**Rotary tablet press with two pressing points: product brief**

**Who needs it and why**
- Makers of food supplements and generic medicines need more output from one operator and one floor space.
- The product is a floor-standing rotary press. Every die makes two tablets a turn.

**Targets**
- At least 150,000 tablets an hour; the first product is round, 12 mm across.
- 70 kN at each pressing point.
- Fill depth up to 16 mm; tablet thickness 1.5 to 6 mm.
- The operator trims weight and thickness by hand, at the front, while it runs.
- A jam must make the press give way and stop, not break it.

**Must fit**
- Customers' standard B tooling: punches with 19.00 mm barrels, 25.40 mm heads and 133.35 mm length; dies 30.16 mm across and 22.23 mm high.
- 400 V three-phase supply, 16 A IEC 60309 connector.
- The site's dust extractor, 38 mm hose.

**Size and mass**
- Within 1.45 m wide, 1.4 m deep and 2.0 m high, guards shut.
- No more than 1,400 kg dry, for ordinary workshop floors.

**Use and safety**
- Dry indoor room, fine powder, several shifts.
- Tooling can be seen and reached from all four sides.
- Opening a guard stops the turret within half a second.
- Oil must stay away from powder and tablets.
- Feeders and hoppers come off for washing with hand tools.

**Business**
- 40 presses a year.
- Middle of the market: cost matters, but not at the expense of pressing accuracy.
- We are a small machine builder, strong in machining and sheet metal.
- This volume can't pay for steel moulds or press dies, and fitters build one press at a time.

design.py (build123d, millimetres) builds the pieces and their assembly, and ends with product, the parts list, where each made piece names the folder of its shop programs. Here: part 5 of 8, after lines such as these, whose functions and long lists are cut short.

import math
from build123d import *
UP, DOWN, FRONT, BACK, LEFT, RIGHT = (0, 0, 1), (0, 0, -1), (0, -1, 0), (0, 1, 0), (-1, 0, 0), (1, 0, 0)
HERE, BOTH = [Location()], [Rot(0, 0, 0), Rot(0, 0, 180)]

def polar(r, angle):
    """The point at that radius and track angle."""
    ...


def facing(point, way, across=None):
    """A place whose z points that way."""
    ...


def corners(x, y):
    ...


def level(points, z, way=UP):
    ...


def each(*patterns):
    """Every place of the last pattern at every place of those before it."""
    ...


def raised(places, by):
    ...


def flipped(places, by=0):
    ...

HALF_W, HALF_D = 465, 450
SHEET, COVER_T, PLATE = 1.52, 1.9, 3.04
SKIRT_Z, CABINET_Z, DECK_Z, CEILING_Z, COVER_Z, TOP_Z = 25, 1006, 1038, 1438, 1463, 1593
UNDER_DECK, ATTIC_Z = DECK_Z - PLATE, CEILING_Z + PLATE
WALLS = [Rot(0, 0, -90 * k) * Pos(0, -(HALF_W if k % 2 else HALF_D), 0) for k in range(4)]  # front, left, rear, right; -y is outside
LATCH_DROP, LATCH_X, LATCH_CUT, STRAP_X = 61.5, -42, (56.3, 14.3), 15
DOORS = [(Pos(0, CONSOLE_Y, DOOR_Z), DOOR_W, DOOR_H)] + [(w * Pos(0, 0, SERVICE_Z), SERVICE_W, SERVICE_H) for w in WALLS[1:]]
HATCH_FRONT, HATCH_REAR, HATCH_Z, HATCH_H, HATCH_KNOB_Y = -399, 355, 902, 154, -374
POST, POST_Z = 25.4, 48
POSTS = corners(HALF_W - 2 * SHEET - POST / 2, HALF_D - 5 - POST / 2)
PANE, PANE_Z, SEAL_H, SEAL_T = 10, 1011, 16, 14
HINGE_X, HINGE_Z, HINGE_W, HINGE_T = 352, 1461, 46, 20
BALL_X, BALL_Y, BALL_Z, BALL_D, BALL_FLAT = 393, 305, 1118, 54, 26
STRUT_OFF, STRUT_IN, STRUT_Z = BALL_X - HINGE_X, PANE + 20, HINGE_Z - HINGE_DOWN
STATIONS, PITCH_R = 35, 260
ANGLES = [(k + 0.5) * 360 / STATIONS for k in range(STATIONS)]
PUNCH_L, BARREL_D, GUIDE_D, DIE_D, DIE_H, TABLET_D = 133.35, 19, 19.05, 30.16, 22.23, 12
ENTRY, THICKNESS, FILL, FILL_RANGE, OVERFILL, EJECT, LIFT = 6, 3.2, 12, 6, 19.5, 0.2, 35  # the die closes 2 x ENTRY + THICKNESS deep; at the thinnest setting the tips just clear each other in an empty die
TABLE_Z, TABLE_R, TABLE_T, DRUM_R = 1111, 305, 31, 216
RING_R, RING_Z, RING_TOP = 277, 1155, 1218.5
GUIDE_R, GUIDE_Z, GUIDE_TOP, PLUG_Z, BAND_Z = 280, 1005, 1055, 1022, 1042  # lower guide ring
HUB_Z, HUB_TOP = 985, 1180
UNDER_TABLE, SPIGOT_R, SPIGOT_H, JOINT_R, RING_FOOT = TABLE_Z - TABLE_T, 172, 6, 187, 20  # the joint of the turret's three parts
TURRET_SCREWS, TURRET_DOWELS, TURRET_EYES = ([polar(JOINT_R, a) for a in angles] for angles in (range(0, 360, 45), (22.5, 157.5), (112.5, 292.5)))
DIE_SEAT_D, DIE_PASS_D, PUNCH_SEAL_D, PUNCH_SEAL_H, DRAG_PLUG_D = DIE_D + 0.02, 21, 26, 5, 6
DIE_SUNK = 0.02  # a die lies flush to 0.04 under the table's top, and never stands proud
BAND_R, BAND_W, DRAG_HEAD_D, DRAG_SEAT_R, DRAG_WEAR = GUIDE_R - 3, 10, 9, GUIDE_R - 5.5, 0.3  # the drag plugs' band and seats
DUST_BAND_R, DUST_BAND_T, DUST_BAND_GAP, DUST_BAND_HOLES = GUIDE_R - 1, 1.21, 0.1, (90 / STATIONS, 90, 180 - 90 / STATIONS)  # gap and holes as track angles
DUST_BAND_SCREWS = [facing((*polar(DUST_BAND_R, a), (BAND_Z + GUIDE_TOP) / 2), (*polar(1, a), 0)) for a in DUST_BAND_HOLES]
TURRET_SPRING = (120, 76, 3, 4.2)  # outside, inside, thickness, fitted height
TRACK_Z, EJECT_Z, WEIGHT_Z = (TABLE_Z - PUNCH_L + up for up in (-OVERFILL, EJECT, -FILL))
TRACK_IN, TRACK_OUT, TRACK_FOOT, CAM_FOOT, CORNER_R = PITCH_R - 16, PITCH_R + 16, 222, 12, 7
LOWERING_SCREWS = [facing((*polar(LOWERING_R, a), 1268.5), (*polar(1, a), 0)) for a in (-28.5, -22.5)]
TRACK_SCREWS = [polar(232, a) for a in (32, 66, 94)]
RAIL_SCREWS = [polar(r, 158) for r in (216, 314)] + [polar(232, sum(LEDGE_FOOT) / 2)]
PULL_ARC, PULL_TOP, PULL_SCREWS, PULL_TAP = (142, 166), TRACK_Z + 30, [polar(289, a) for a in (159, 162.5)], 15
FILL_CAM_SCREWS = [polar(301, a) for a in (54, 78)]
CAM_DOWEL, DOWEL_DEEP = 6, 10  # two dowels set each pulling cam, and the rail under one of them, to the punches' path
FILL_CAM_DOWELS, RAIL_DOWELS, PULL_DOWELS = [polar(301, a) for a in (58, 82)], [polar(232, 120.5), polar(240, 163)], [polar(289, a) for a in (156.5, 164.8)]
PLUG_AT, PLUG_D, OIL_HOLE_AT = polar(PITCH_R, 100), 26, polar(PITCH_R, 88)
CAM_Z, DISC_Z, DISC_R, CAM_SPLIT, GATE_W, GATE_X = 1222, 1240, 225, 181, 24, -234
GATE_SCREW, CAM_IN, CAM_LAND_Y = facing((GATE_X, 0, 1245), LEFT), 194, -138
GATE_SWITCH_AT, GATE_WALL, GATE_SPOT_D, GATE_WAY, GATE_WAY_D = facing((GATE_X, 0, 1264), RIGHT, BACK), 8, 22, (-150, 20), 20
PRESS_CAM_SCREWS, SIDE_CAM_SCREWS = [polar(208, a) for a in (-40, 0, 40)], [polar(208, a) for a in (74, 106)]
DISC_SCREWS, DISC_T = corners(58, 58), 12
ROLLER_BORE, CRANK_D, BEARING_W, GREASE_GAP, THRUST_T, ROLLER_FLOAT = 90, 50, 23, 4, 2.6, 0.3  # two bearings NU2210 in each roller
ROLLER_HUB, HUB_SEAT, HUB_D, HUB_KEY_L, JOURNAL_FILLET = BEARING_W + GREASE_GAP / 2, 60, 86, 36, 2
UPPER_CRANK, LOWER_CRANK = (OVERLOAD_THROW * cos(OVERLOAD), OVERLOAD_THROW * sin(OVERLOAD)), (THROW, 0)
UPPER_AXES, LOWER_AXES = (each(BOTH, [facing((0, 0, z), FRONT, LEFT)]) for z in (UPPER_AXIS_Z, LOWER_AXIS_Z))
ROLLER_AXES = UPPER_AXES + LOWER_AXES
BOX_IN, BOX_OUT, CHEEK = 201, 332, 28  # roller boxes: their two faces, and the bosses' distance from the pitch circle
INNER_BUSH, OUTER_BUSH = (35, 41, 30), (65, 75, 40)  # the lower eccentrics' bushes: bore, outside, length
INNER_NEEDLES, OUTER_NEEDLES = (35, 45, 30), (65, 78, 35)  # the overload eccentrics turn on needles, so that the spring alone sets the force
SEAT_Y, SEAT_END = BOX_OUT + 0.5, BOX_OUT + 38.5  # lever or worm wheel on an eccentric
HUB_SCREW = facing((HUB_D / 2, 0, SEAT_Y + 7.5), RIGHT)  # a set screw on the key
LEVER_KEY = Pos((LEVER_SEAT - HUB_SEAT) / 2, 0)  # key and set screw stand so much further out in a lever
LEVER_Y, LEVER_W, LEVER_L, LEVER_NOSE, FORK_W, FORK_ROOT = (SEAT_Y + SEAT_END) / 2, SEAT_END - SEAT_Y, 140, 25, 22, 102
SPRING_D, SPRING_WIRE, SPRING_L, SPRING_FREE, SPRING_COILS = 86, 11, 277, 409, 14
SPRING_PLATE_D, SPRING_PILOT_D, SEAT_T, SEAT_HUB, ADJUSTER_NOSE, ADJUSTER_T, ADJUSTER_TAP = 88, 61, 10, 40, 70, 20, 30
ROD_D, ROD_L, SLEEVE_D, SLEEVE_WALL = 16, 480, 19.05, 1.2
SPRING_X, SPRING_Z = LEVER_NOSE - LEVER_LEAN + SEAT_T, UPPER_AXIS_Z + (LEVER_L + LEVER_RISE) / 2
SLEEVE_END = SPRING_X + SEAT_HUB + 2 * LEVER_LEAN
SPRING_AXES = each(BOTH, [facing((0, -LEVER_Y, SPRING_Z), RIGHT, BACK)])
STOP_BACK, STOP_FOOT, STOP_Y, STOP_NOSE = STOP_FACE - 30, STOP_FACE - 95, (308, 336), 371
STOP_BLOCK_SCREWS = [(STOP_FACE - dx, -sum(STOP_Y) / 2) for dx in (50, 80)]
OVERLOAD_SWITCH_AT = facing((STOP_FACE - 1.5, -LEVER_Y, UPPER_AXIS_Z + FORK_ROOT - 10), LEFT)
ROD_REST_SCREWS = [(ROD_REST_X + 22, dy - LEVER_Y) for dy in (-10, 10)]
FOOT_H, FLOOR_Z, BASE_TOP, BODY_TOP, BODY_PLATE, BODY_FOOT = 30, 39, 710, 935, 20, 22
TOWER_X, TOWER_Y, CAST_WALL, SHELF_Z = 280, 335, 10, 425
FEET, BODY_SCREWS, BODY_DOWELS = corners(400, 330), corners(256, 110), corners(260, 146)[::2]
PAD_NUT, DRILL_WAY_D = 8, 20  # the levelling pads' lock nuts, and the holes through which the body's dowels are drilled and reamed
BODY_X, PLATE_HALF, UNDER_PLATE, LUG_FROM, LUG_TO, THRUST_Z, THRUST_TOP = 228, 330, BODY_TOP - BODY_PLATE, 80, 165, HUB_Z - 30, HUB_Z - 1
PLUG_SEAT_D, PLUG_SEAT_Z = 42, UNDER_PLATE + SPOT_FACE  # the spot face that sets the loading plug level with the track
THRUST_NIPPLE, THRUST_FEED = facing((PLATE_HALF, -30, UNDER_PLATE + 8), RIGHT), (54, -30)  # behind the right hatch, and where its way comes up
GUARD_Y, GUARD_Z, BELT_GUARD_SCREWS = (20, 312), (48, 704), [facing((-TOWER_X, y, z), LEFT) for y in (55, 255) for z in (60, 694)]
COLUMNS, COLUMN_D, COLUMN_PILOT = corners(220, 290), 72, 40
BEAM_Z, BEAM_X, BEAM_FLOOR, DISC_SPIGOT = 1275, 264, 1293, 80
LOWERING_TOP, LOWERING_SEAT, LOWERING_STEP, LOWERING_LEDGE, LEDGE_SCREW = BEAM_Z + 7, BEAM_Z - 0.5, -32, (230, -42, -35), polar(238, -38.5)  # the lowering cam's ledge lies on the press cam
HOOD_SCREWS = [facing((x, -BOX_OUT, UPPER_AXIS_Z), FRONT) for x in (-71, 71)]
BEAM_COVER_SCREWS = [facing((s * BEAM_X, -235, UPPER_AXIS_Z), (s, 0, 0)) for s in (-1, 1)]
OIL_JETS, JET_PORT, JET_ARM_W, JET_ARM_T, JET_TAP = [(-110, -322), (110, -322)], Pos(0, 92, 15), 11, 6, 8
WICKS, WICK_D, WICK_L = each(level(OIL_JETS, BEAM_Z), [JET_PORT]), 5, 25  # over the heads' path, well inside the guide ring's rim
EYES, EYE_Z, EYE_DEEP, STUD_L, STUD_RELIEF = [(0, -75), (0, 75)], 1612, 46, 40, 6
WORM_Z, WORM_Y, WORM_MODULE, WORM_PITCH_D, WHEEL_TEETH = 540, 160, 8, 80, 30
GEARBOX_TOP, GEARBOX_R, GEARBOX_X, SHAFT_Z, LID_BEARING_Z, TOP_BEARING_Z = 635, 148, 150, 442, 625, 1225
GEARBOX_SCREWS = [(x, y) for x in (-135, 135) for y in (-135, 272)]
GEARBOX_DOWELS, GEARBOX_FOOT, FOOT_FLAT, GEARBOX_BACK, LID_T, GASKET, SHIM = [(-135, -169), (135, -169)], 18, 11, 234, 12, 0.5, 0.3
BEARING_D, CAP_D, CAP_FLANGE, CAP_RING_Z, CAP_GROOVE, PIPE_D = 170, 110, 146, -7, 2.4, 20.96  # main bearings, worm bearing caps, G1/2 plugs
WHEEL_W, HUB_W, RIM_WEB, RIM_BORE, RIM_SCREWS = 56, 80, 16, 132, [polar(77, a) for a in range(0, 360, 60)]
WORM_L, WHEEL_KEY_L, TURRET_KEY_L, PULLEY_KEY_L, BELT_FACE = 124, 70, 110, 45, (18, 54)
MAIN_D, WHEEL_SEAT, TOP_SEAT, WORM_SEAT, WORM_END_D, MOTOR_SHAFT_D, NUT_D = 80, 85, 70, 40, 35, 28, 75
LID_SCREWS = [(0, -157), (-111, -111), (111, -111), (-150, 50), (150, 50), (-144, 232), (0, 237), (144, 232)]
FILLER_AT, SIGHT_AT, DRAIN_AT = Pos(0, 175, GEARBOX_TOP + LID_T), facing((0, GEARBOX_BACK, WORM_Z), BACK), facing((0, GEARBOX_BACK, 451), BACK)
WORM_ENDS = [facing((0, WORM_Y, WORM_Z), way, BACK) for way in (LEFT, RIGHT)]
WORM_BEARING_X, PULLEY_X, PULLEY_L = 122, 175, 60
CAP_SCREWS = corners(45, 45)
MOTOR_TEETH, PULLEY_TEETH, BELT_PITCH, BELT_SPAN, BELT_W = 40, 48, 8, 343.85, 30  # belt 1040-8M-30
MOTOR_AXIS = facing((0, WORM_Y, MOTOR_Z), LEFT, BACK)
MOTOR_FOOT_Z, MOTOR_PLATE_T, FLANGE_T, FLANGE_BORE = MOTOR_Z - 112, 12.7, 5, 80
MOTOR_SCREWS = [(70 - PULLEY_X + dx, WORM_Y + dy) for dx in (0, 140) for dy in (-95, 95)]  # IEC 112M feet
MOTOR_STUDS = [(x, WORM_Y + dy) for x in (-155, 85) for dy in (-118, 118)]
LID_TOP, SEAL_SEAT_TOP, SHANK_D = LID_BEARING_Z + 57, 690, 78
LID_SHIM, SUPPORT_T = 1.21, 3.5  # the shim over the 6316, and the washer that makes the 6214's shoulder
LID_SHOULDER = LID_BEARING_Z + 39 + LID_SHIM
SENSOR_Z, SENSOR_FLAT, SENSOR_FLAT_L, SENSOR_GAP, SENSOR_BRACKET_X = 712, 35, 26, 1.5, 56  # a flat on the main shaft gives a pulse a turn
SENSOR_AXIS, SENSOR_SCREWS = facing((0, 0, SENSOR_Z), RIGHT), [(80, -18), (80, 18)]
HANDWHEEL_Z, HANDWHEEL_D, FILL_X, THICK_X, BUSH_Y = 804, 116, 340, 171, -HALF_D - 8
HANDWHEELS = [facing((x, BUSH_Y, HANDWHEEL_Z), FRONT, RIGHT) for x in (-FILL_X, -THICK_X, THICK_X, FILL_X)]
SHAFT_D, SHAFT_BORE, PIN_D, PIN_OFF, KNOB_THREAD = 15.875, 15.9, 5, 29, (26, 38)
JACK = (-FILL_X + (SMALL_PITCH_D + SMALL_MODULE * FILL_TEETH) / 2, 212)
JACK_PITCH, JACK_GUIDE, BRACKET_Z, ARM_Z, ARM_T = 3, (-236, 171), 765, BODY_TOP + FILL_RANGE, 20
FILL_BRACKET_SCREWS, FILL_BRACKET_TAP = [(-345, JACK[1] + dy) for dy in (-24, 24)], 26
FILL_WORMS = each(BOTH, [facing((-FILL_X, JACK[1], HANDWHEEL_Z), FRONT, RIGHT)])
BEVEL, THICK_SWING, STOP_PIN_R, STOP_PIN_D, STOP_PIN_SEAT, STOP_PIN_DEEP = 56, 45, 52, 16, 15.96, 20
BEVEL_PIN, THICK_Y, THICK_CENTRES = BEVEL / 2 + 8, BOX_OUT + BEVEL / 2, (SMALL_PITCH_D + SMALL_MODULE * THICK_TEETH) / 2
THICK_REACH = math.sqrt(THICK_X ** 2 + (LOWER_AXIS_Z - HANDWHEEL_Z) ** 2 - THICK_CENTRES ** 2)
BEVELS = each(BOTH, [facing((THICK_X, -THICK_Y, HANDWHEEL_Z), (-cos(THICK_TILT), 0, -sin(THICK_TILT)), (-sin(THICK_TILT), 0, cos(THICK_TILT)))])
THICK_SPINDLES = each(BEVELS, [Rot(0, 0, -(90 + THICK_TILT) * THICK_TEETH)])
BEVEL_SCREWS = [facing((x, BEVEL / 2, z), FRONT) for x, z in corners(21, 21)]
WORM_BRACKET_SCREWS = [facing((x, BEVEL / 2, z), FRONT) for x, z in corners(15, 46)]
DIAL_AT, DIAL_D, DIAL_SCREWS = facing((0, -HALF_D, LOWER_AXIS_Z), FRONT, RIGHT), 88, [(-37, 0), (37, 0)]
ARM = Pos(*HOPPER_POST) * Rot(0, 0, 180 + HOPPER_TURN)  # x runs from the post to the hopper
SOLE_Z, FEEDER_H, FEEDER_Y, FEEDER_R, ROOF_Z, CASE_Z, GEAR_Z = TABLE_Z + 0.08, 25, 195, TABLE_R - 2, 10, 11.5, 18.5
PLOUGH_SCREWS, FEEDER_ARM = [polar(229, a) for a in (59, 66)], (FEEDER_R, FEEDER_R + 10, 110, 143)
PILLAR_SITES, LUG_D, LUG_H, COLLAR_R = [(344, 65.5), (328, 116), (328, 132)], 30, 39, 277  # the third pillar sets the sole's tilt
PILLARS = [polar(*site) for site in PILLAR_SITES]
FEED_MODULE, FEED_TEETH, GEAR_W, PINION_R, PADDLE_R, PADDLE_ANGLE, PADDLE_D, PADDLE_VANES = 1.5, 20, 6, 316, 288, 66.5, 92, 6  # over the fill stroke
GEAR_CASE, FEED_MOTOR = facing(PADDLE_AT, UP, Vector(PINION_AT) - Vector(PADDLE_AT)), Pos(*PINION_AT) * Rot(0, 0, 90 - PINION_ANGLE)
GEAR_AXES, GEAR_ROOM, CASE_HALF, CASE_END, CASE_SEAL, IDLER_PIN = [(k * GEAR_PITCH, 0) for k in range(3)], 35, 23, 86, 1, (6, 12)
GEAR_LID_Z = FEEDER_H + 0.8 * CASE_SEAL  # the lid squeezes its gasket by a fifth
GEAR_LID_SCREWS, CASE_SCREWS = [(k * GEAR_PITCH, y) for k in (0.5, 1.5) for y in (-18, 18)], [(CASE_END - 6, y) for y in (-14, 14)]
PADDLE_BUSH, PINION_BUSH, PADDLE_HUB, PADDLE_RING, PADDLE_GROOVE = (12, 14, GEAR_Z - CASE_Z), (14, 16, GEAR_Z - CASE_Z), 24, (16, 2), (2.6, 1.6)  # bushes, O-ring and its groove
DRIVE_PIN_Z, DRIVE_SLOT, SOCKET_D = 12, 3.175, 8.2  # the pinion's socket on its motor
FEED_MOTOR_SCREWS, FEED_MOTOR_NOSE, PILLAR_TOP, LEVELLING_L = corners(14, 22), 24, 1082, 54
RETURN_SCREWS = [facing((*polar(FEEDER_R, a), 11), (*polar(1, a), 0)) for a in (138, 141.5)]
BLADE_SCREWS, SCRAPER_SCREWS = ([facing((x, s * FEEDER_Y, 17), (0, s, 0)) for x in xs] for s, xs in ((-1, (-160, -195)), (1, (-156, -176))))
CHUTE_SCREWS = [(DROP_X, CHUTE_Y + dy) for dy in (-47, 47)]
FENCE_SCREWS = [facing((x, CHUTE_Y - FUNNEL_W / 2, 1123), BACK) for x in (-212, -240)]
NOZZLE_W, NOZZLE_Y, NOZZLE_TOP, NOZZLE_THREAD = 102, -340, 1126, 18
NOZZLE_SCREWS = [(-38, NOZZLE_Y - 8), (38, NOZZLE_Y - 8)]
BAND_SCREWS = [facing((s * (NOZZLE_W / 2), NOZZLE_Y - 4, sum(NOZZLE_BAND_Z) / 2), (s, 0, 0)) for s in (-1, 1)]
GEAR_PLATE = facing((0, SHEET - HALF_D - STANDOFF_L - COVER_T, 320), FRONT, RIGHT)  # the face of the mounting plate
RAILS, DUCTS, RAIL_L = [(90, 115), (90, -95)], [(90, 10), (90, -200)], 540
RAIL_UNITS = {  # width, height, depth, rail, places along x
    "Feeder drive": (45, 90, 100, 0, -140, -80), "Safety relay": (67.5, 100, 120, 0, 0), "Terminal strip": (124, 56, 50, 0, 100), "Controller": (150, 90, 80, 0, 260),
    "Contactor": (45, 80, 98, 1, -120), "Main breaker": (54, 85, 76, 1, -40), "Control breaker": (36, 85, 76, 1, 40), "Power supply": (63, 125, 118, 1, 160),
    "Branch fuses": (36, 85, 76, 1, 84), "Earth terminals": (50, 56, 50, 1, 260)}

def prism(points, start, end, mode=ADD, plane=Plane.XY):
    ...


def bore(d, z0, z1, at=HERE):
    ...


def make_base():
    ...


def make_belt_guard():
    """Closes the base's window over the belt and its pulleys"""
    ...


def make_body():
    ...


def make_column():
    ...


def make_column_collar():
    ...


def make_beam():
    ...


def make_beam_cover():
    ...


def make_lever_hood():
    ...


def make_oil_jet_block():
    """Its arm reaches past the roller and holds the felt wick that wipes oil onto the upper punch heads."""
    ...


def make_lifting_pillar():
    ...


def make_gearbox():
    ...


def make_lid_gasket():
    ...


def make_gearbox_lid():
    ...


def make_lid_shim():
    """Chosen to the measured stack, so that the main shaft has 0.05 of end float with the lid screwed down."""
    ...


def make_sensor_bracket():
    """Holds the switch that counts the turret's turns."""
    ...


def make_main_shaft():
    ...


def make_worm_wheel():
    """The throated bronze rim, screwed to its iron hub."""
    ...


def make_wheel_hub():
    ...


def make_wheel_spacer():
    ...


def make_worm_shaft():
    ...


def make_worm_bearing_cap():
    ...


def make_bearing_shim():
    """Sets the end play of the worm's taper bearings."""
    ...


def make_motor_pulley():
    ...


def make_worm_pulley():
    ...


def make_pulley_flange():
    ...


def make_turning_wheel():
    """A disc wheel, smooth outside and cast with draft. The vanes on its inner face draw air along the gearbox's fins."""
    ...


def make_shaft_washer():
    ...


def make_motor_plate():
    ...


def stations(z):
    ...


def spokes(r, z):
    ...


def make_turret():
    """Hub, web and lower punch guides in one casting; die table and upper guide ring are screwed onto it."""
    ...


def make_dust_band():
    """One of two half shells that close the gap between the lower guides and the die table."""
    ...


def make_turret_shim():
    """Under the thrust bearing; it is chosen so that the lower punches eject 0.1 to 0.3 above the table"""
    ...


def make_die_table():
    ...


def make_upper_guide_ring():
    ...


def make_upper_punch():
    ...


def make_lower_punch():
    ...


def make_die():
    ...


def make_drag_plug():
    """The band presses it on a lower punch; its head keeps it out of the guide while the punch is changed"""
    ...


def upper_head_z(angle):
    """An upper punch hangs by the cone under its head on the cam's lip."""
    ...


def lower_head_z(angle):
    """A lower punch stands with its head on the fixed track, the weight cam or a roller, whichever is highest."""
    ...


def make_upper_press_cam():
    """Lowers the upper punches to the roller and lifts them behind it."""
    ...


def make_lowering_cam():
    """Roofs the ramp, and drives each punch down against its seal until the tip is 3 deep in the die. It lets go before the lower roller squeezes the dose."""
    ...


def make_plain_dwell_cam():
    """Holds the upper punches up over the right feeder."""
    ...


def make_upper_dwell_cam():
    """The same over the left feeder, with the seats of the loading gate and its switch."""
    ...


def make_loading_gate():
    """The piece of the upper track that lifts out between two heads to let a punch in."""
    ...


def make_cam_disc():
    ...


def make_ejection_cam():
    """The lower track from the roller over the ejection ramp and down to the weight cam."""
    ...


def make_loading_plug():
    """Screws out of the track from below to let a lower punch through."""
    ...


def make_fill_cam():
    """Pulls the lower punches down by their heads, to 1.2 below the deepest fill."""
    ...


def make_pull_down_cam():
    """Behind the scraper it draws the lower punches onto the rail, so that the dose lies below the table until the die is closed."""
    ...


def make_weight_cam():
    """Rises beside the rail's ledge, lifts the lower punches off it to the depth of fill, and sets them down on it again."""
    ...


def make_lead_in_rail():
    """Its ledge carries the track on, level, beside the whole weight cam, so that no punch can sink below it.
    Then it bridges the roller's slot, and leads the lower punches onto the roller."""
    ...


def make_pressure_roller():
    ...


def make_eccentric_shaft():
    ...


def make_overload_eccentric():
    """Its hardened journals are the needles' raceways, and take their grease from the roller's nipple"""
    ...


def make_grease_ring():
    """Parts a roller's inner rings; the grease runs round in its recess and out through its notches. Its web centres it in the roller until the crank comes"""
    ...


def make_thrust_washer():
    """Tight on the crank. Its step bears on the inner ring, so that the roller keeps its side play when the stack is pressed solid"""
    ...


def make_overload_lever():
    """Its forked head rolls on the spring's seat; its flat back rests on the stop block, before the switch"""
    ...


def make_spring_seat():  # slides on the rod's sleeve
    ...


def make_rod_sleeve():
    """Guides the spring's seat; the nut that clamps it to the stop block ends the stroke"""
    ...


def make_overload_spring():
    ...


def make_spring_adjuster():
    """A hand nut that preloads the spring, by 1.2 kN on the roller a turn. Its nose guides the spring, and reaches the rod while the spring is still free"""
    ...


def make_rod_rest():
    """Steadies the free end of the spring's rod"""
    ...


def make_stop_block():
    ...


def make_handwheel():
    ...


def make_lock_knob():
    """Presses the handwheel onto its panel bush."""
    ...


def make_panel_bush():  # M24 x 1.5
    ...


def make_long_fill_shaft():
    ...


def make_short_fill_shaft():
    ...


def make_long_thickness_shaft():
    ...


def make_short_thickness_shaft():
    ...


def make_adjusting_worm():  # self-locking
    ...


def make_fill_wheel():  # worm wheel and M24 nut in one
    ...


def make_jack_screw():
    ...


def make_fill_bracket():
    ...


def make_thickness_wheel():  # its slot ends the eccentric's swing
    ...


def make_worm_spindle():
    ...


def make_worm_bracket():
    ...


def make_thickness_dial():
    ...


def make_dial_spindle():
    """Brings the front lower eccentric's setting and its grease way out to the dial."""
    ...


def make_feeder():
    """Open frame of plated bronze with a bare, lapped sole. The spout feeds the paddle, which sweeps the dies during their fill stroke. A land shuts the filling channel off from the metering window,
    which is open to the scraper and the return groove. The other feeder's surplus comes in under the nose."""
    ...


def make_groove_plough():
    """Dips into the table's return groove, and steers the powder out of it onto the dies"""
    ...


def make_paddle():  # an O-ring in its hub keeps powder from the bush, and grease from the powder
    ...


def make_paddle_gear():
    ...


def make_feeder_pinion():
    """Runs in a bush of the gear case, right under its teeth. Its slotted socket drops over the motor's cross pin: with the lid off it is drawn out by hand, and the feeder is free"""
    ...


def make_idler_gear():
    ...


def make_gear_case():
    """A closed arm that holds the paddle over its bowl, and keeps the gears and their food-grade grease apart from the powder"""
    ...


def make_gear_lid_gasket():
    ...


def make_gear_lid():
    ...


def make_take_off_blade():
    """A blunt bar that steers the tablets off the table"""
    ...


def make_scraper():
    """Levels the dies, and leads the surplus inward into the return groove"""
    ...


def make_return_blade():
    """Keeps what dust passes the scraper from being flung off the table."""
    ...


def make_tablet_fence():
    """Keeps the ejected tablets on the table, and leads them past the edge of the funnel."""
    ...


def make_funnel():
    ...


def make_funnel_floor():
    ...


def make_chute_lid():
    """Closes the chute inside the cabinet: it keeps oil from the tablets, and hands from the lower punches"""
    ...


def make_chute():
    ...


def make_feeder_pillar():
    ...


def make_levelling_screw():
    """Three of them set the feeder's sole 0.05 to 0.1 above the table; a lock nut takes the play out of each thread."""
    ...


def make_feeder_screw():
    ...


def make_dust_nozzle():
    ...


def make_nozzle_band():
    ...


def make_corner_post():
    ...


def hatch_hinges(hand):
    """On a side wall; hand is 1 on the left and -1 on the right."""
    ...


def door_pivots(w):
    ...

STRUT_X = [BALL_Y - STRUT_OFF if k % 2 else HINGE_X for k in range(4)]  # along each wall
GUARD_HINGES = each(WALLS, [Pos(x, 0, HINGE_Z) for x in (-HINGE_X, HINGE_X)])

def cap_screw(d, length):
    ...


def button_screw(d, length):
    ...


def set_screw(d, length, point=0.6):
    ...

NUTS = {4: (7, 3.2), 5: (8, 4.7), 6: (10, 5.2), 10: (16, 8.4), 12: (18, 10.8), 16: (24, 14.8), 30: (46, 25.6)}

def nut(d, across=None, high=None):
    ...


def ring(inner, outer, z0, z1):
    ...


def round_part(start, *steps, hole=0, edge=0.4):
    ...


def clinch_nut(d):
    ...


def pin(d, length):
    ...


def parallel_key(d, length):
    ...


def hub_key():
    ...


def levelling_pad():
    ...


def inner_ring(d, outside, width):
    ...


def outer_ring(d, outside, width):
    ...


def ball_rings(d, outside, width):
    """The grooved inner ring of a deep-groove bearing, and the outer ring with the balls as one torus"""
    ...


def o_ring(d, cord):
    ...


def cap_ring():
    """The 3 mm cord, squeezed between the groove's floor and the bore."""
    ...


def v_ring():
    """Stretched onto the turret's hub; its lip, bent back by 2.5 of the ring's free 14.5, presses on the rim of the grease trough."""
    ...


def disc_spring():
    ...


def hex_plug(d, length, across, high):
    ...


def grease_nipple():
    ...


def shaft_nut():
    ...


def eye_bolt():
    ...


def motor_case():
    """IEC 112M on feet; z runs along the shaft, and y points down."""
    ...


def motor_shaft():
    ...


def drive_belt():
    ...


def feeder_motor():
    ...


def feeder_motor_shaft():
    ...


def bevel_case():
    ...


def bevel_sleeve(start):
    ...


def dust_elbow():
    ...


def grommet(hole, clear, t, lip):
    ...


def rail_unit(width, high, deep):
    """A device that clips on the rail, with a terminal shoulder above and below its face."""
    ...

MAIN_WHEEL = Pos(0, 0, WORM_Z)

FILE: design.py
ROLLERS = each(UPPER_AXES, [Pos(*UPPER_CRANK, PITCH_R)]) + each(LOWER_AXES, [Pos(*LOWER_CRANK, PITCH_R)])
LEVERS, THICK_WHEELS = raised(UPPER_AXES, LEVER_Y), raised(LOWER_AXES, THICK_Y)
HUB_KEYS = each(UPPER_AXES, [LEVER_KEY]) + LOWER_AXES
BEVEL_INPUTS = each(BOTH, [facing((THICK_X, -THICK_Y, HANDWHEEL_Z), FRONT, RIGHT)])
SMALL_WORMS = FILL_WORMS + raised(THICK_SPINDLES, THICK_REACH)
JACKS = each(BOTH, [Pos(*JACK)])
GEAR_CASES = each(raised(BOTH, SOLE_Z), [GEAR_CASE])
PADDLES, IDLERS, PINIONS = GEAR_CASES, each(GEAR_CASES, [Pos(*GEAR_AXES[1]) * Rot(0, 0, 180 / FEED_TEETH)]), each(BOTH, [GEAR_CASE * Pos(*GEAR_AXES[2])])
FEEDERS, ARMS = raised(BOTH, SOLE_Z), each(BOTH, [ARM])
PIVOTS = [at * pivot for at, w, _ in DOORS for pivot in door_pivots(w)]
LATCHES = [at * facing((0, 0, h - LATCH_DROP), FRONT, RIGHT) for at, _, h in DOORS]
LATCH_AXES = each(LATCHES, [Pos(LATCH_X, 0)])
SIDES = ((WALLS[1], 1), (WALLS[3], -1))
HATCH_KNOBS = [wall * facing((-hand * HATCH_KNOB_Y, 0, HATCH_Z), FRONT, (hand, 0, 0)) for wall, hand in SIDES]
KEEPERS = [at * Pos(LATCH_X, SHEET, h) for at, _, h in DOORS] + [wall * Pos(-hand * HATCH_FRONT, SHEET, HATCH_Z) * Rot(0, 90 * hand, 0) for wall, hand in SIDES]
HINGES = GUARD_HINGES + [wall * hinge for wall, hand in SIDES for hinge in hatch_hinges(hand)]
BALLS = [Pos(x, y, BALL_Z) * Rot(0, 0, 90 * k) for k, (x, y) in enumerate(corners(BALL_X, BALL_Y))]
BALL_STUDS = raised(each(BALLS, [facing((0, 0, 0), way) for way in (RIGHT, BACK)]), BALL_FLAT)
STRUT_BRACKETS = [wall * Pos(s * x, PANE, STRUT_Z) for wall, x in zip(WALLS, STRUT_X) for s in (-1, 1)]
SIDE_BRACKETS, END_BRACKETS = STRUT_BRACKETS[2:4] + STRUT_BRACKETS[6:], STRUT_BRACKETS[:2] + STRUT_BRACKETS[4:6]
BACKINGS = each(WALLS[1::2], [Pos(x, PANE, STRUT_Z) for x in (-HINGE_X, HINGE_X)])
STRUT_FOOT_IN = [HALF_W - BALL_X if k % 2 else HALF_D - BALL_Y for k in range(4)]
STRUT_FEET, STRUT_HEADS = ([wall * facing((s * x, STRUT_IN, STRUT_Z) if top else (s * x, y, BALL_Z), (0, STRUT_IN - y, STRUT_Z - BALL_Z), RIGHT)
                            for wall, x, y in zip(WALLS, STRUT_X, STRUT_FOOT_IN) for s in (-1, 1)] for top in (False, True))
SEALS = [Pos(0, PANE, z) for z in (DECK_Z - 15, CEILING_Z + 11)]


def on_rail(name):
    width, high, deep, k, *along = RAIL_UNITS[name]
    return put(name, rail_unit(width, high, deep), [GEAR_PLATE * Pos(x, RAILS[k][1]) for x in along])


def seal_strip(length, switch_x=None):
    with BuildPart() as p:
        prism([(PANE, -SEAL_H / 2), (PANE, SEAL_H / 2), (PANE - SEAL_T, SEAL_H / 2, 7), (PANE - SEAL_T, -SEAL_H / 2, 7)], -length / 2, length / 2, plane=Plane.YZ)
        if switch_x:
            bore(12, -SEAL_T, SEAL_T, [facing((switch_x, 0, 0), BACK)])  # punched for the guard's switch
    return p.part


PLACES = {}


def put(name, piece, places=HERE):
    PLACES[name] = places
    return [place * piece for place in places]


if __name__ == "__main__":
    assembly = Compound(children=[
        *put("Base", make_base()),  # Base
        *put("Levelling pad", levelling_pad(), level(FEET, 0)),  # Levelling pad
        *put("Pad lock nut", nut(16, 24, PAD_NUT), level(FEET, FOOT_H - PAD_NUT)),  # Pad lock nut
        *put("Corner post", make_corner_post(), level(POSTS, POST_Z)),  # Corner post
        *put("Post screw", cap_screw(10, 35), level(POSTS, FOOT_H, DOWN)),  # Post screw
        *put("Body", make_body()),  # Body
        *put("Body screw", cap_screw(16, 45), level(BODY_SCREWS, BASE_TOP + BODY_FOOT)),  # Body screw
        *put("Body dowel", pin(12, 40), level(BODY_DOWELS, BASE_TOP - 22)),  # Body dowel
        *put("Belt guard", make_belt_guard()),  # Belt guard
        *put("Belt guard screw", button_screw(6, 12), raised(BELT_GUARD_SCREWS, SHEET)),  # Belt guard screw
        *put("Column", make_column(), level(COLUMNS, UNDER_DECK)),  # Column
        *put("Column collar", make_column_collar(), level(COLUMNS, DECK_Z)),  # Column collar
        *put("Column washer", ring(31, 56, 0, 4), level(COLUMNS, ATTIC_Z)),  # Column washer
        *put("Column nut", nut(30), level(COLUMNS, ATTIC_Z + 4)),  # Column nut
        *put("Beam", make_beam()),  # Beam
        *put("Beam cover", make_beam_cover(), BOTH),  # Beam cover
        *put("Lever hood", make_lever_hood(), BOTH),  # Lever hood
        *put("Beam cover screw", button_screw(5, 10), each(BOTH, raised(HOOD_SCREWS, 2 * SHEET) + raised(BEAM_COVER_SCREWS, SHEET))),  # Beam cover screw
        *put("Oil jet block", make_oil_jet_block(), each(BOTH, level(OIL_JETS, BEAM_Z))),  # Oil jet block
        *put("Oil jet screw", cap_screw(5, 20), each(BOTH, level(OIL_JETS, BEAM_Z - 10, DOWN))),  # Oil jet screw
        *put("Oil wick", pin(WICK_D, WICK_L), flipped(each(BOTH, WICKS), -JET_TAP)),  # Oil wick
        *put("Lifting pillar", make_lifting_pillar(), level(EYES, ATTIC_Z)),  # Lifting pillar
        *put("Lifting eye", eye_bolt(), level(EYES, EYE_Z)),  # Lifting eye
        *put("Gearbox", make_gearbox()),  # Gearbox
        *put("Gearbox screw", cap_screw(12, 40), level(GEARBOX_SCREWS, SHELF_Z + GEARBOX_FOOT)),  # Gearbox screw
        *put("Gearbox dowel", pin(10, 32), level(GEARBOX_DOWELS, SHELF_Z - 16)),  # Gearbox dowel
        *put("Lid gasket", make_lid_gasket(), raised(HERE, GEARBOX_TOP)),  # Lid gasket
        *put("Gearbox lid", make_gearbox_lid()),  # Gearbox lid
        *put("Lid screw", cap_screw(8, 25), level(LID_SCREWS, GEARBOX_TOP + LID_T)),  # Lid screw
        *put("Breather plug", hex_plug(PIPE_D, 11, 27, 22), [FILLER_AT]),  # Breather plug
        *put("Sight glass", hex_plug(PIPE_D, 11, 27, 8), [SIGHT_AT]),  # Sight glass
        *put("Drain plug", hex_plug(PIPE_D, 12, 24, 10), [DRAIN_AT]),  # Drain plug
        *put("Main shaft", make_main_shaft()),  # Main shaft
        *put("Worm wheel", make_worm_wheel(), [MAIN_WHEEL]),  # Worm wheel
        *put("Wheel hub", make_wheel_hub(), [MAIN_WHEEL]),  # Wheel hub
        *put("Rim screw", cap_screw(10, 35), level(RIM_SCREWS, WORM_Z + RIM_WEB / 2)),  # Rim screw
        *put("Wheel key", parallel_key(WHEEL_SEAT, WHEEL_KEY_L), [MAIN_WHEEL]),  # Wheel key
        *put("Wheel spacer", make_wheel_spacer(), raised(HERE, WORM_Z + HUB_W / 2)),  # Wheel spacer
        *put("Foot bearing cone", inner_ring(80, 170, 42.5), raised(HERE, SHAFT_Z)),  # Foot bearing cone
        *put("Foot bearing cup", outer_ring(80, 170, 33), raised(HERE, SHAFT_Z)),  # Foot bearing cup
        *put("Lid bearing inner", ball_rings(80, 170, 39)[0], raised(HERE, LID_BEARING_Z)),  # Lid bearing inner
        *put("Lid bearing outer", ball_rings(80, 170, 39)[1], raised(HERE, LID_BEARING_Z)),  # Lid bearing outer
        *put("Lid shim", make_lid_shim(), raised(HERE, LID_SHOULDER)),  # Lid shim
        *put("Main shaft seal", ring(80, 100, 0, 10), raised(HERE, LID_BEARING_Z + 47)),  # Main shaft seal
        *put("Sensor bracket", make_sensor_bracket()),  # Sensor bracket
        *put("Sensor bracket screw", button_screw(5, 10), level(SENSOR_SCREWS, LID_TOP + PLATE)),  # Sensor bracket screw
        *put("Turret sensor", pin(12, 50), raised([SENSOR_AXIS], SHANK_D / 2 + SENSOR_GAP)),  # Turret sensor
        *put("Sensor nut", nut(12, 18, 6), flipped([SENSOR_AXIS], SENSOR_BRACKET_X) + raised([SENSOR_AXIS], SENSOR_BRACKET_X + PLATE)),  # Sensor nut
        *put("Turret shim", make_turret_shim(), raised(HERE, THRUST_Z)),  # Turret shim
        *put("Thrust bearing upper", ring(130, 169, -14.98, 0), raised(HERE, HUB_Z)),  # Thrust bearing upper
        *put("Thrust bearing lower", ring(132, 170, -30, -15), raised(HERE, HUB_Z)),  # Thrust bearing lower
        *put("Thrust bearing seal", v_ring(), raised(HERE, THRUST_TOP)),  # Thrust bearing seal
        *put("Thrust bearing nipple", grease_nipple(), [THRUST_NIPPLE]),  # Thrust bearing nipple
        *put("Top bearing washer", ring(TOP_SEAT + 0.1, 90, -SUPPORT_T, 0), raised(HERE, TOP_BEARING_Z)),  # Top bearing washer
        *put("Top bearing inner", ball_rings(70, 125, 24)[0], raised(HERE, TOP_BEARING_Z)),  # Top bearing inner
        *put("Top bearing outer", ball_rings(70, 125, 24)[1], raised(HERE, TOP_BEARING_Z)),  # Top bearing outer
        *put("Worm shaft", make_worm_shaft(), WORM_ENDS[:1]),  # Worm shaft
        *put("Worm bearing cone", inner_ring(40, 90, 23), raised(WORM_ENDS, WORM_BEARING_X)),  # Worm bearing cone
        *put("Worm bearing cup", outer_ring(40, 90, 20), raised(WORM_ENDS, WORM_BEARING_X + 5.25)),  # Worm bearing cup
        *put("Worm bearing cap", make_worm_bearing_cap(), raised(WORM_ENDS, GEARBOX_X)),  # Worm bearing cap
        *put("Bearing shim", make_bearing_shim(), PLACES["Worm bearing cap"]),  # Bearing shim
        *put("Cap ring", cap_ring(), raised(WORM_ENDS, GEARBOX_X + CAP_RING_Z)),  # Cap ring
        *put("Cap screw", cap_screw(8, 25), each(WORM_ENDS, level(CAP_SCREWS, GEARBOX_X + 12))),  # Cap screw
        *put("Worm shaft seal", ring(40, 62, 0, 8), raised(WORM_ENDS, GEARBOX_X + 4)),  # Worm shaft seal
        *put("Worm shaft key", parallel_key(WORM_END_D, PULLEY_KEY_L), raised(WORM_ENDS, PULLEY_X + PULLEY_L / 2)),  # Worm shaft key
        *put("Worm pulley", make_worm_pulley(), raised(WORM_ENDS[:1], PULLEY_X)),  # Worm pulley
        *put("Turning wheel", make_turning_wheel(), raised(WORM_ENDS[1:], PULLEY_X)),  # Turning wheel
        *put("Motor stud", round_part(-76, (16, 0)), level(MOTOR_STUDS, FOOT_H + 1, DOWN)),  # Motor stud
        *put("Motor plate nut", nut(16), level(MOTOR_STUDS, MOTOR_FOOT_Z - MOTOR_PLATE_T - NUTS[16][1]) + level(MOTOR_STUDS, MOTOR_FOOT_Z)),  # Motor plate nut
        *put("Motor plate", make_motor_plate(), raised(HERE, MOTOR_FOOT_Z)),  # Motor plate
        *put("Motor case", motor_case(), [MOTOR_AXIS]),  # Motor case
        *put("Motor shaft", motor_shaft(), [MOTOR_AXIS]),  # Motor shaft
        *put("Motor screw", cap_screw(10, 40), level(MOTOR_SCREWS, MOTOR_FOOT_Z - MOTOR_PLATE_T, DOWN)),  # Motor screw
        *put("Motor nut", nut(10), level(MOTOR_SCREWS, MOTOR_FOOT_Z + 14)),  # Motor nut
        *put("Motor key", parallel_key(MOTOR_SHAFT_D, PULLEY_KEY_L), raised([MOTOR_AXIS], PULLEY_X + PULLEY_L / 2)),  # Motor key
        *put("Motor pulley", make_motor_pulley(), raised([MOTOR_AXIS], PULLEY_X)),  # Motor pulley
        *put("Pulley flange", make_pulley_flange(), each([MOTOR_AXIS], [Pos(0, 0, PULLEY_X + z) for z in (BELT_FACE[0] - FLANGE_T, BELT_FACE[1])])),  # Pulley flange

        *put("Drive belt", drive_belt(), raised([MOTOR_AXIS], PULLEY_X + (sum(BELT_FACE) - BELT_W) / 2)),  # Drive belt
        *put("Shaft washer", make_shaft_washer(), raised(WORM_ENDS + [MOTOR_AXIS], PULLEY_X + PULLEY_L) + flipped(ROLLER_AXES, BOX_IN - 0.2) + flipped(JACKS, BRACKET_Z - FILL_RANGE)),  # Shaft washer
        *put("Shaft screw", cap_screw(10, 25), raised(PLACES["Shaft washer"], 6)),  # Shaft screw
        *put("Turret", make_turret()),  # Turret
        *put("Die table", make_die_table()),  # Die table
        *put("Upper guide ring", make_upper_guide_ring()),  # Upper guide ring
        *put("Turret screw", cap_screw(12, 70), level(TURRET_SCREWS, TABLE_Z + RING_FOOT)),  # Turret screw
        *put("Turret dowel", pin(12, 70), level(TURRET_DOWELS, TABLE_Z + RING_FOOT - 70)),  # Turret dowel
        *put("Turret key", parallel_key(MAIN_D, TURRET_KEY_L), raised(HERE, TABLE_Z)),  # Turret key
        *put("Turret nut", shaft_nut(), raised(HERE, HUB_TOP + TURRET_SPRING[3])),  # Turret nut
        *put("Turret spring", disc_spring(), raised(HERE, HUB_TOP)),  # Turret spring
        *put("Die", make_die(), stations(TABLE_Z - DIE_SUNK)),  # Die
        *put("Die lock screw", set_screw(10, 25, 3.6), spokes(PITCH_R + DIE_D / 2 - 1.5 + 25, TABLE_Z - DIE_H / 2)),  # Die lock screw
        *put("Upper punch", make_upper_punch(), [Pos(*polar(PITCH_R, a), upper_head_z(a)) * Rot(180, 0, 0) for a in ANGLES]),  # Upper punch
        *put("Lower punch", make_lower_punch(), [Pos(*polar(PITCH_R, a), lower_head_z(a)) for a in ANGLES]),  # Lower punch
        *put("Punch seal", ring(BARREL_D, PUNCH_SEAL_D, -PUNCH_SEAL_H, 0), stations(GUIDE_TOP) + flipped(stations(RING_Z))),  # Punch seal
        *put("Drag plug", make_drag_plug(), spokes(PITCH_R + BARREL_D / 2, PLUG_Z)),  # Drag plug
        *put("Drag plug band", ring(2 * BAND_R - 0.4, 2 * GUIDE_R + 1.6, -BAND_W / 2, BAND_W / 2), raised(HERE, PLUG_Z)),  # Drag plug band
        *put("Dust band", make_dust_band(), BOTH),  # Dust band
        *put("Dust band screw", button_screw(4, 6), each(BOTH, raised(DUST_BAND_SCREWS, DUST_BAND_T))),  # Dust band screw
        *put("Upper press cam", make_upper_press_cam(), BOTH),  # Upper press cam
        *put("Lowering cam", make_lowering_cam(), BOTH),  # Lowering cam
        *put("Lowering cam screw", cap_screw(5, 30), each(BOTH, LOWERING_SCREWS)),  # Lowering cam screw
        *put("Ledge screw", cap_screw(6, 16), each(BOTH, level([LEDGE_SCREW], LOWERING_TOP))),  # Ledge screw
        *put("Upper dwell cam", make_upper_dwell_cam()),  # Upper dwell cam
        *put("Plain dwell cam", make_plain_dwell_cam(), BOTH[1:]),  # Plain dwell cam
        *put("Loading gate", make_loading_gate()),  # Loading gate
        *put("Gate screw", cap_screw(6, 16), raised([GATE_SCREW], 8)),  # Gate screw
        *put("Gate switch", pin(12, 50), raised([GATE_SWITCH_AT], 1)),  # Gate switch
        *put("Gate switch nut", nut(12, 18, 6), raised([GATE_SWITCH_AT], GATE_WALL)),  # Gate switch nut
        *put("Gate cable grommet", grommet(GATE_WAY_D, 16, PLATE, 2), level([GATE_WAY], CEILING_Z)),  # Gate cable grommet
        *put("Cam disc", make_cam_disc()),  # Cam disc
        *put("Upper cam screw", cap_screw(8, 25), each(BOTH, level(PRESS_CAM_SCREWS + SIDE_CAM_SCREWS, DISC_Z + DISC_T))),  # Upper cam screw
        *put("Cam disc screw", cap_screw(12, 40), level(DISC_SCREWS, BEAM_FLOOR)),  # Cam disc screw
        *put("Ejection cam", make_ejection_cam(), BOTH),  # Ejection cam
        *put("Loading plug", make_loading_plug(), each(BOTH, level([PLUG_AT], PLUG_SEAT_Z))),  # Loading plug
        *put("Lead-in rail", make_lead_in_rail(), BOTH),  # Lead-in rail
        *put("Track screw", cap_screw(8, 25), each(BOTH, level(TRACK_SCREWS + RAIL_SCREWS, BODY_TOP + CAM_FOOT))),  # Track screw
        *put("Fill cam", make_fill_cam(), BOTH),  # Fill cam
        *put("Fill cam screw", cap_screw(8, 25), each(BOTH, level(FILL_CAM_SCREWS, BODY_TOP + CAM_FOOT))),  # Fill cam screw
        *put("Pull-down cam", make_pull_down_cam(), BOTH),  # Pull-down cam
        *put("Pull-down cam screw", cap_screw(6, 40), each(BOTH, level(PULL_SCREWS, PULL_TOP))),  # Pull-down cam screw
        *put("Rail dowel", pin(CAM_DOWEL, 20), each(BOTH, level(RAIL_DOWELS, BODY_TOP - DOWEL_DEEP))),  # Rail dowel
        *put("Fill cam dowel", pin(CAM_DOWEL, 20), each(BOTH, level(FILL_CAM_DOWELS, BODY_TOP - DOWEL_DEEP))),  # Fill cam dowel
        *put("Pull-down cam dowel", pin(CAM_DOWEL, 30), each(BOTH, level(PULL_DOWELS, TRACK_Z - DOWEL_DEEP))),  # Pull-down cam dowel
        *put("Weight cam", make_weight_cam(), BOTH),  # Weight cam
        *put("Weight cam guide", pin(16, 90), each(BOTH, level([JACK_GUIDE], ARM_Z + ARM_T - 90))),  # Weight cam guide
        *put("Jack screw", make_jack_screw(), raised(JACKS, ARM_Z)),  # Jack screw
        *put("Jack nut", nut(16), raised(JACKS, ARM_Z + ARM_T)),  # Jack nut
        *put("Pressure roller", make_pressure_roller(), ROLLERS),  # Pressure roller
        *put("Roller bearing inner", inner_ring(CRANK_D, ROLLER_BORE, BEARING_W), each(ROLLERS, [Pos(0, 0, -ROLLER_HUB), Pos(0, 0, GREASE_GAP / 2)])),  # Roller bearing inner
        *put("Roller bearing outer", outer_ring(CRANK_D, ROLLER_BORE, BEARING_W), PLACES["Roller bearing inner"]),  # Roller bearing outer
        *put("Grease ring", make_grease_ring(), raised(ROLLERS, -GREASE_GAP / 2)),  # Grease ring
        *put("Thrust washer", make_thrust_washer(), each(ROLLERS, flipped(HERE, -ROLLER_HUB) + raised(HERE, ROLLER_HUB))),  # Thrust washer
        *put("Eccentric shaft", make_eccentric_shaft(), LOWER_AXES),  # Eccentric shaft
        *put("Overload eccentric", make_overload_eccentric(), UPPER_AXES),  # Overload eccentric
        *put("Inner eccentric bush", round_part(0, INNER_BUSH[1:], hole=INNER_BUSH[0], edge=0.8), raised(LOWER_AXES, BOX_IN)),  # Inner eccentric bush
        *put("Outer eccentric bush", round_part(0, OUTER_BUSH[1:], hole=OUTER_BUSH[0], edge=0.8), raised(LOWER_AXES, PITCH_R + CHEEK)),  # Outer eccentric bush
        *put("Inner needle bearing", round_part(0, INNER_NEEDLES[1:], hole=INNER_NEEDLES[0]), raised(UPPER_AXES, BOX_IN)),  # Inner needle bearing
        *put("Outer needle bearing", round_part(0, OUTER_NEEDLES[1:], hole=OUTER_NEEDLES[0]), raised(UPPER_AXES, PITCH_R + CHEEK)),  # Outer needle bearing
        *put("Eccentric key", hub_key(), HUB_KEYS),  # Eccentric key
        *put("Hub set screw", set_screw(8, 8), each(HUB_KEYS, raised([HUB_SCREW], -1.01))),  # Hub set screw
        *put("Grease nipple", grease_nipple(), [axis * Pos(0, 0, HALF_D + PLATE + 11 if axis is LOWER_AXES[0] else SEAT_END) for axis in ROLLER_AXES]),  # Grease nipple
        *put("Overload lever", make_overload_lever(), LEVERS),  # Overload lever
        *put("Spring seat", make_spring_seat(), raised(SPRING_AXES, SPRING_X)),  # Spring seat
        *put("Rod sleeve", make_rod_sleeve(), SPRING_AXES),  # Rod sleeve
        *put("Sleeve nut", nut(ROD_D), raised(SPRING_AXES, SLEEVE_END)),  # Sleeve nut
        *put("Overload spring", make_overload_spring(), raised(SPRING_AXES, SPRING_X)),  # Overload spring
        *put("Spring adjuster", make_spring_adjuster(), raised(SPRING_AXES, SPRING_X + SPRING_L)),  # Spring adjuster
        *put("Spring lock nut", nut(ROD_D), raised(SPRING_AXES, SPRING_X + SPRING_L + ADJUSTER_T)),  # Spring lock nut
        *put("Spring rod", round_part(-ROD_L, (ROD_D, 0)), raised(SPRING_AXES, STOP_BACK + ROD_L)),  # Spring rod
        *put("Rod rest", make_rod_rest(), BOTH),  # Rod rest
        *put("Rod rest screw", button_screw(5, 6), each(BOTH, level(ROD_REST_SCREWS, ATTIC_Z + PLATE))),  # Rod rest screw
        *put("Stop block", make_stop_block(), BOTH),  # Stop block
        *put("Stop block screw", cap_screw(10, 40), each(BOTH, level(STOP_BLOCK_SCREWS, ATTIC_Z + 20))),  # Stop block screw
        *put("Overload switch", pin(12, 50), each(BOTH, [OVERLOAD_SWITCH_AT])),  # Overload switch
        *put("Handwheel", make_handwheel(), HANDWHEELS),  # Handwheel
        *put("Handwheel key", parallel_key(12, 16), raised(HANDWHEELS, 12)),  # Handwheel key
        *put("Lock knob", make_lock_knob(), raised(HANDWHEELS, 24)),  # Lock knob
        *put("Panel bush", make_panel_bush(), HANDWHEELS),  # Panel bush
        *put("Panel bush nut", nut(24, 36, 12), flipped(HANDWHEELS, -8 - SHEET)),  # Panel bush nut
        *put("Long fill shaft", make_long_fill_shaft(), HANDWHEELS[:1]),  # Long fill shaft
        *put("Long thickness shaft", make_long_thickness_shaft(), HANDWHEELS[1:2]),  # Long thickness shaft
        *put("Short thickness shaft", make_short_thickness_shaft(), HANDWHEELS[2:3]),  # Short thickness shaft
        *put("Short fill shaft", make_short_fill_shaft(), HANDWHEELS[3:]),  # Short fill shaft
        *put("Adjusting worm", make_adjusting_worm(), SMALL_WORMS),  # Adjusting worm
        *put("Cross pin", pin(PIN_D, 24), each(raised(SMALL_WORMS, PIN_OFF) + raised(THICK_SPINDLES + BEVEL_INPUTS, BEVEL_PIN), [facing((12, 0, 0), LEFT)])),  # Cross pin
        *put("Fill wheel", make_fill_wheel(), each(JACKS, [Pos(0, 0, HANDWHEEL_Z) * Rot(0, 0, 180)])),  # Fill wheel
        *put("Fill bracket", make_fill_bracket(), BOTH),  # Fill bracket
        *put("Fill bracket screw", cap_screw(10, 40), each(BOTH, level(FILL_BRACKET_SCREWS, BODY_TOP))),  # Fill bracket screw
        *put("Thickness wheel", make_thickness_wheel(), THICK_WHEELS),  # Thickness wheel
        *put("Thickness stop pin", pin(STOP_PIN_D, 45), each(LOWER_AXES, [Pos(0, -STOP_PIN_R, BOX_OUT - STOP_PIN_DEEP)])),  # Thickness stop pin
        *put("Worm spindle", make_worm_spindle(), THICK_SPINDLES),  # Worm spindle
        *put("Worm bracket", make_worm_bracket(), raised(BEVELS, THICK_REACH)),  # Worm bracket
        *put("Worm bracket screw", cap_screw(8, 55), each(raised(BEVELS, THICK_REACH), raised(WORM_BRACKET_SCREWS, 44))),  # Worm bracket screw
        *put("Bevel box case", bevel_case(), BEVELS),  # Bevel box case
        *put("Bevel box input", bevel_sleeve(-BEVEL / 2 + 1), BEVEL_INPUTS),  # Bevel box input
        *put("Bevel box output", bevel_sleeve(13), THICK_SPINDLES),  # Bevel box output
        *put("Bevel box screw", cap_screw(6, 65), each(BEVELS, raised(BEVEL_SCREWS, BEVEL))),  # Bevel box screw
        *put("Thickness dial", make_thickness_dial(), [DIAL_AT]),  # Thickness dial
        *put("Dial spindle", make_dial_spindle(), raised(LOWER_AXES[:1], SEAT_END)),  # Dial spindle
        *put("Dial screw", button_screw(4, 8), each([DIAL_AT], level(DIAL_SCREWS, PLATE))),  # Dial screw
        *put("Dial nut", clinch_nut(4), each([DIAL_AT], level(DIAL_SCREWS, -SHEET, DOWN))),  # Dial nut
        *put("Feeder", make_feeder(), FEEDERS),  # Feeder
        *put("Paddle", make_paddle(), PADDLES),  # Paddle
        *put("Paddle bush", ring(*PADDLE_BUSH[:2], -PADDLE_BUSH[2], 0), raised(PADDLES, GEAR_Z)),  # Paddle bush
        *put("Paddle ring", o_ring(*PADDLE_RING), raised(PADDLES, CASE_Z - (PADDLE_GROOVE[1] + 0.1) / 2)),  # Paddle ring
        *put("Pinion bush", ring(*PINION_BUSH[:2], -PINION_BUSH[2], 0), raised(PINIONS, SOLE_Z + GEAR_Z)),  # Pinion bush
        *put("Paddle gear", make_paddle_gear(), raised(PADDLES, GEAR_Z + 0.1)),  # Paddle gear
        *put("Paddle screw", button_screw(5, 8), raised(PADDLES, GEAR_Z + GEAR_W / 2 + 0.1)),  # Paddle screw
        *put("Gear case", make_gear_case(), GEAR_CASES),  # Gear case
        *put("Idler gear", make_idler_gear(), raised(IDLERS, GEAR_Z + 0.1)),  # Idler gear
        *put("Idler pin", pin(*IDLER_PIN), raised(IDLERS, FEEDER_H - 0.5 - IDLER_PIN[1])),  # Idler pin
        *put("Gear lid gasket", make_gear_lid_gasket(), raised(GEAR_CASES, FEEDER_H)),  # Gear lid gasket
        *put("Gear lid", make_gear_lid(), raised(GEAR_CASES, GEAR_LID_Z)),  # Gear lid
        *put("Gear lid screw", button_screw(4, 8), each(GEAR_CASES, level(GEAR_LID_SCREWS, GEAR_LID_Z + SHEET))),  # Gear lid screw
        *put("Gear case screw", button_screw(4, 25), each(GEAR_CASES, level(CASE_SCREWS, GEAR_LID_Z + SHEET))),  # Gear case screw
        *put("Groove plough", make_groove_plough(), FEEDERS),  # Groove plough
        *put("Plough screw", button_screw(4, 22), each(FEEDERS, level(PLOUGH_SCREWS, FEEDER_H))),  # Plough screw
        *put("Take-off blade", make_take_off_blade(), FEEDERS),  # Take-off blade
        *put("Scraper", make_scraper(), FEEDERS),  # Scraper
        *put("Blade screw", button_screw(4, 8), each(FEEDERS, raised(BLADE_SCREWS, SHEET) + raised(SCRAPER_SCREWS, 3))),  # Blade screw
        *put("Return blade", make_return_blade(), FEEDERS),  # Return blade
        *put("Return blade screw", button_screw(4, 22), each(FEEDERS, raised(RETURN_SCREWS, FEEDER_ARM[1] - FEEDER_R))),  # Return blade screw
        *put("Feeder pinion", make_feeder_pinion(), raised(PINIONS, DECK_Z)),  # Feeder pinion
        *put("Pinion pin", pin(3, 14), each(PINIONS, [facing((7, 0, DECK_Z + DRIVE_PIN_Z), LEFT)])),  # Pinion pin
        *put("Feeder motor case", feeder_motor(), each(BOTH, raised([FEED_MOTOR], UNDER_DECK))),  # Feeder motor case
        *put("Feeder motor shaft", feeder_motor_shaft(), raised(PINIONS, UNDER_DECK)),  # Feeder motor shaft
        *put("Feeder motor screw", button_screw(5, 12), each(PLACES["Feeder motor case"], level(FEED_MOTOR_SCREWS, PLATE))),  # Feeder motor screw
        *put("Feeder pillar", make_feeder_pillar(), each(BOTH, level(PILLARS, BODY_TOP))),  # Feeder pillar
        *put("Levelling screw", make_levelling_screw(), each(BOTH, level(PILLARS, SOLE_Z))),  # Levelling screw
        *put("Levelling lock nut", nut(16, 24, 8), each(BOTH, level(PILLARS, PILLAR_TOP))),  # Levelling lock nut
        *put("Feeder screw", make_feeder_screw(), each(BOTH, level(PILLARS, SOLE_Z + LUG_H))),  # Feeder screw
        *put("Funnel", make_funnel(), BOTH),  # Funnel
        *put("Funnel floor", make_funnel_floor(), BOTH),  # Funnel floor
        *put("Tablet fence", make_tablet_fence(), BOTH),  # Tablet fence
        *put("Fence screw", button_screw(4, 8), each(BOTH, raised(FENCE_SCREWS, SHEET))),  # Fence screw
        *put("Chute", make_chute(), BOTH),  # Chute
        *put("Chute lid", make_chute_lid(), BOTH),  # Chute lid
        *put("Chute screw", button_screw(5, 12), each(BOTH, level(CHUTE_SCREWS[:1], DECK_Z + SHEET) + level(CHUTE_SCREWS[1:], DECK_Z))),  # Chute screw
        *put("Chute nut", nut(5), each(BOTH, level(CHUTE_SCREWS, UNDER_DECK - SHEET, DOWN))),  # Chute nut
        *put("Dust nozzle", make_dust_nozzle(), BOTH),  # Dust nozzle
        *put("Nozzle band", make_nozzle_band(), BOTH),  # Nozzle band
        *put("Band screw", button_screw(4, 10), each(BOTH, raised(BAND_SCREWS, SHEET))),  # Band screw
        *put("Dust elbow", dust_elbow(), level([(0, NOZZLE_Y), (0, -NOZZLE_Y)], UNDER_DECK)),  # Dust elbow
        *put("Nozzle screw", cap_screw(5, 20), each(BOTH, level(NOZZLE_SCREWS, UNDER_DECK, DOWN))),  # Nozzle screw
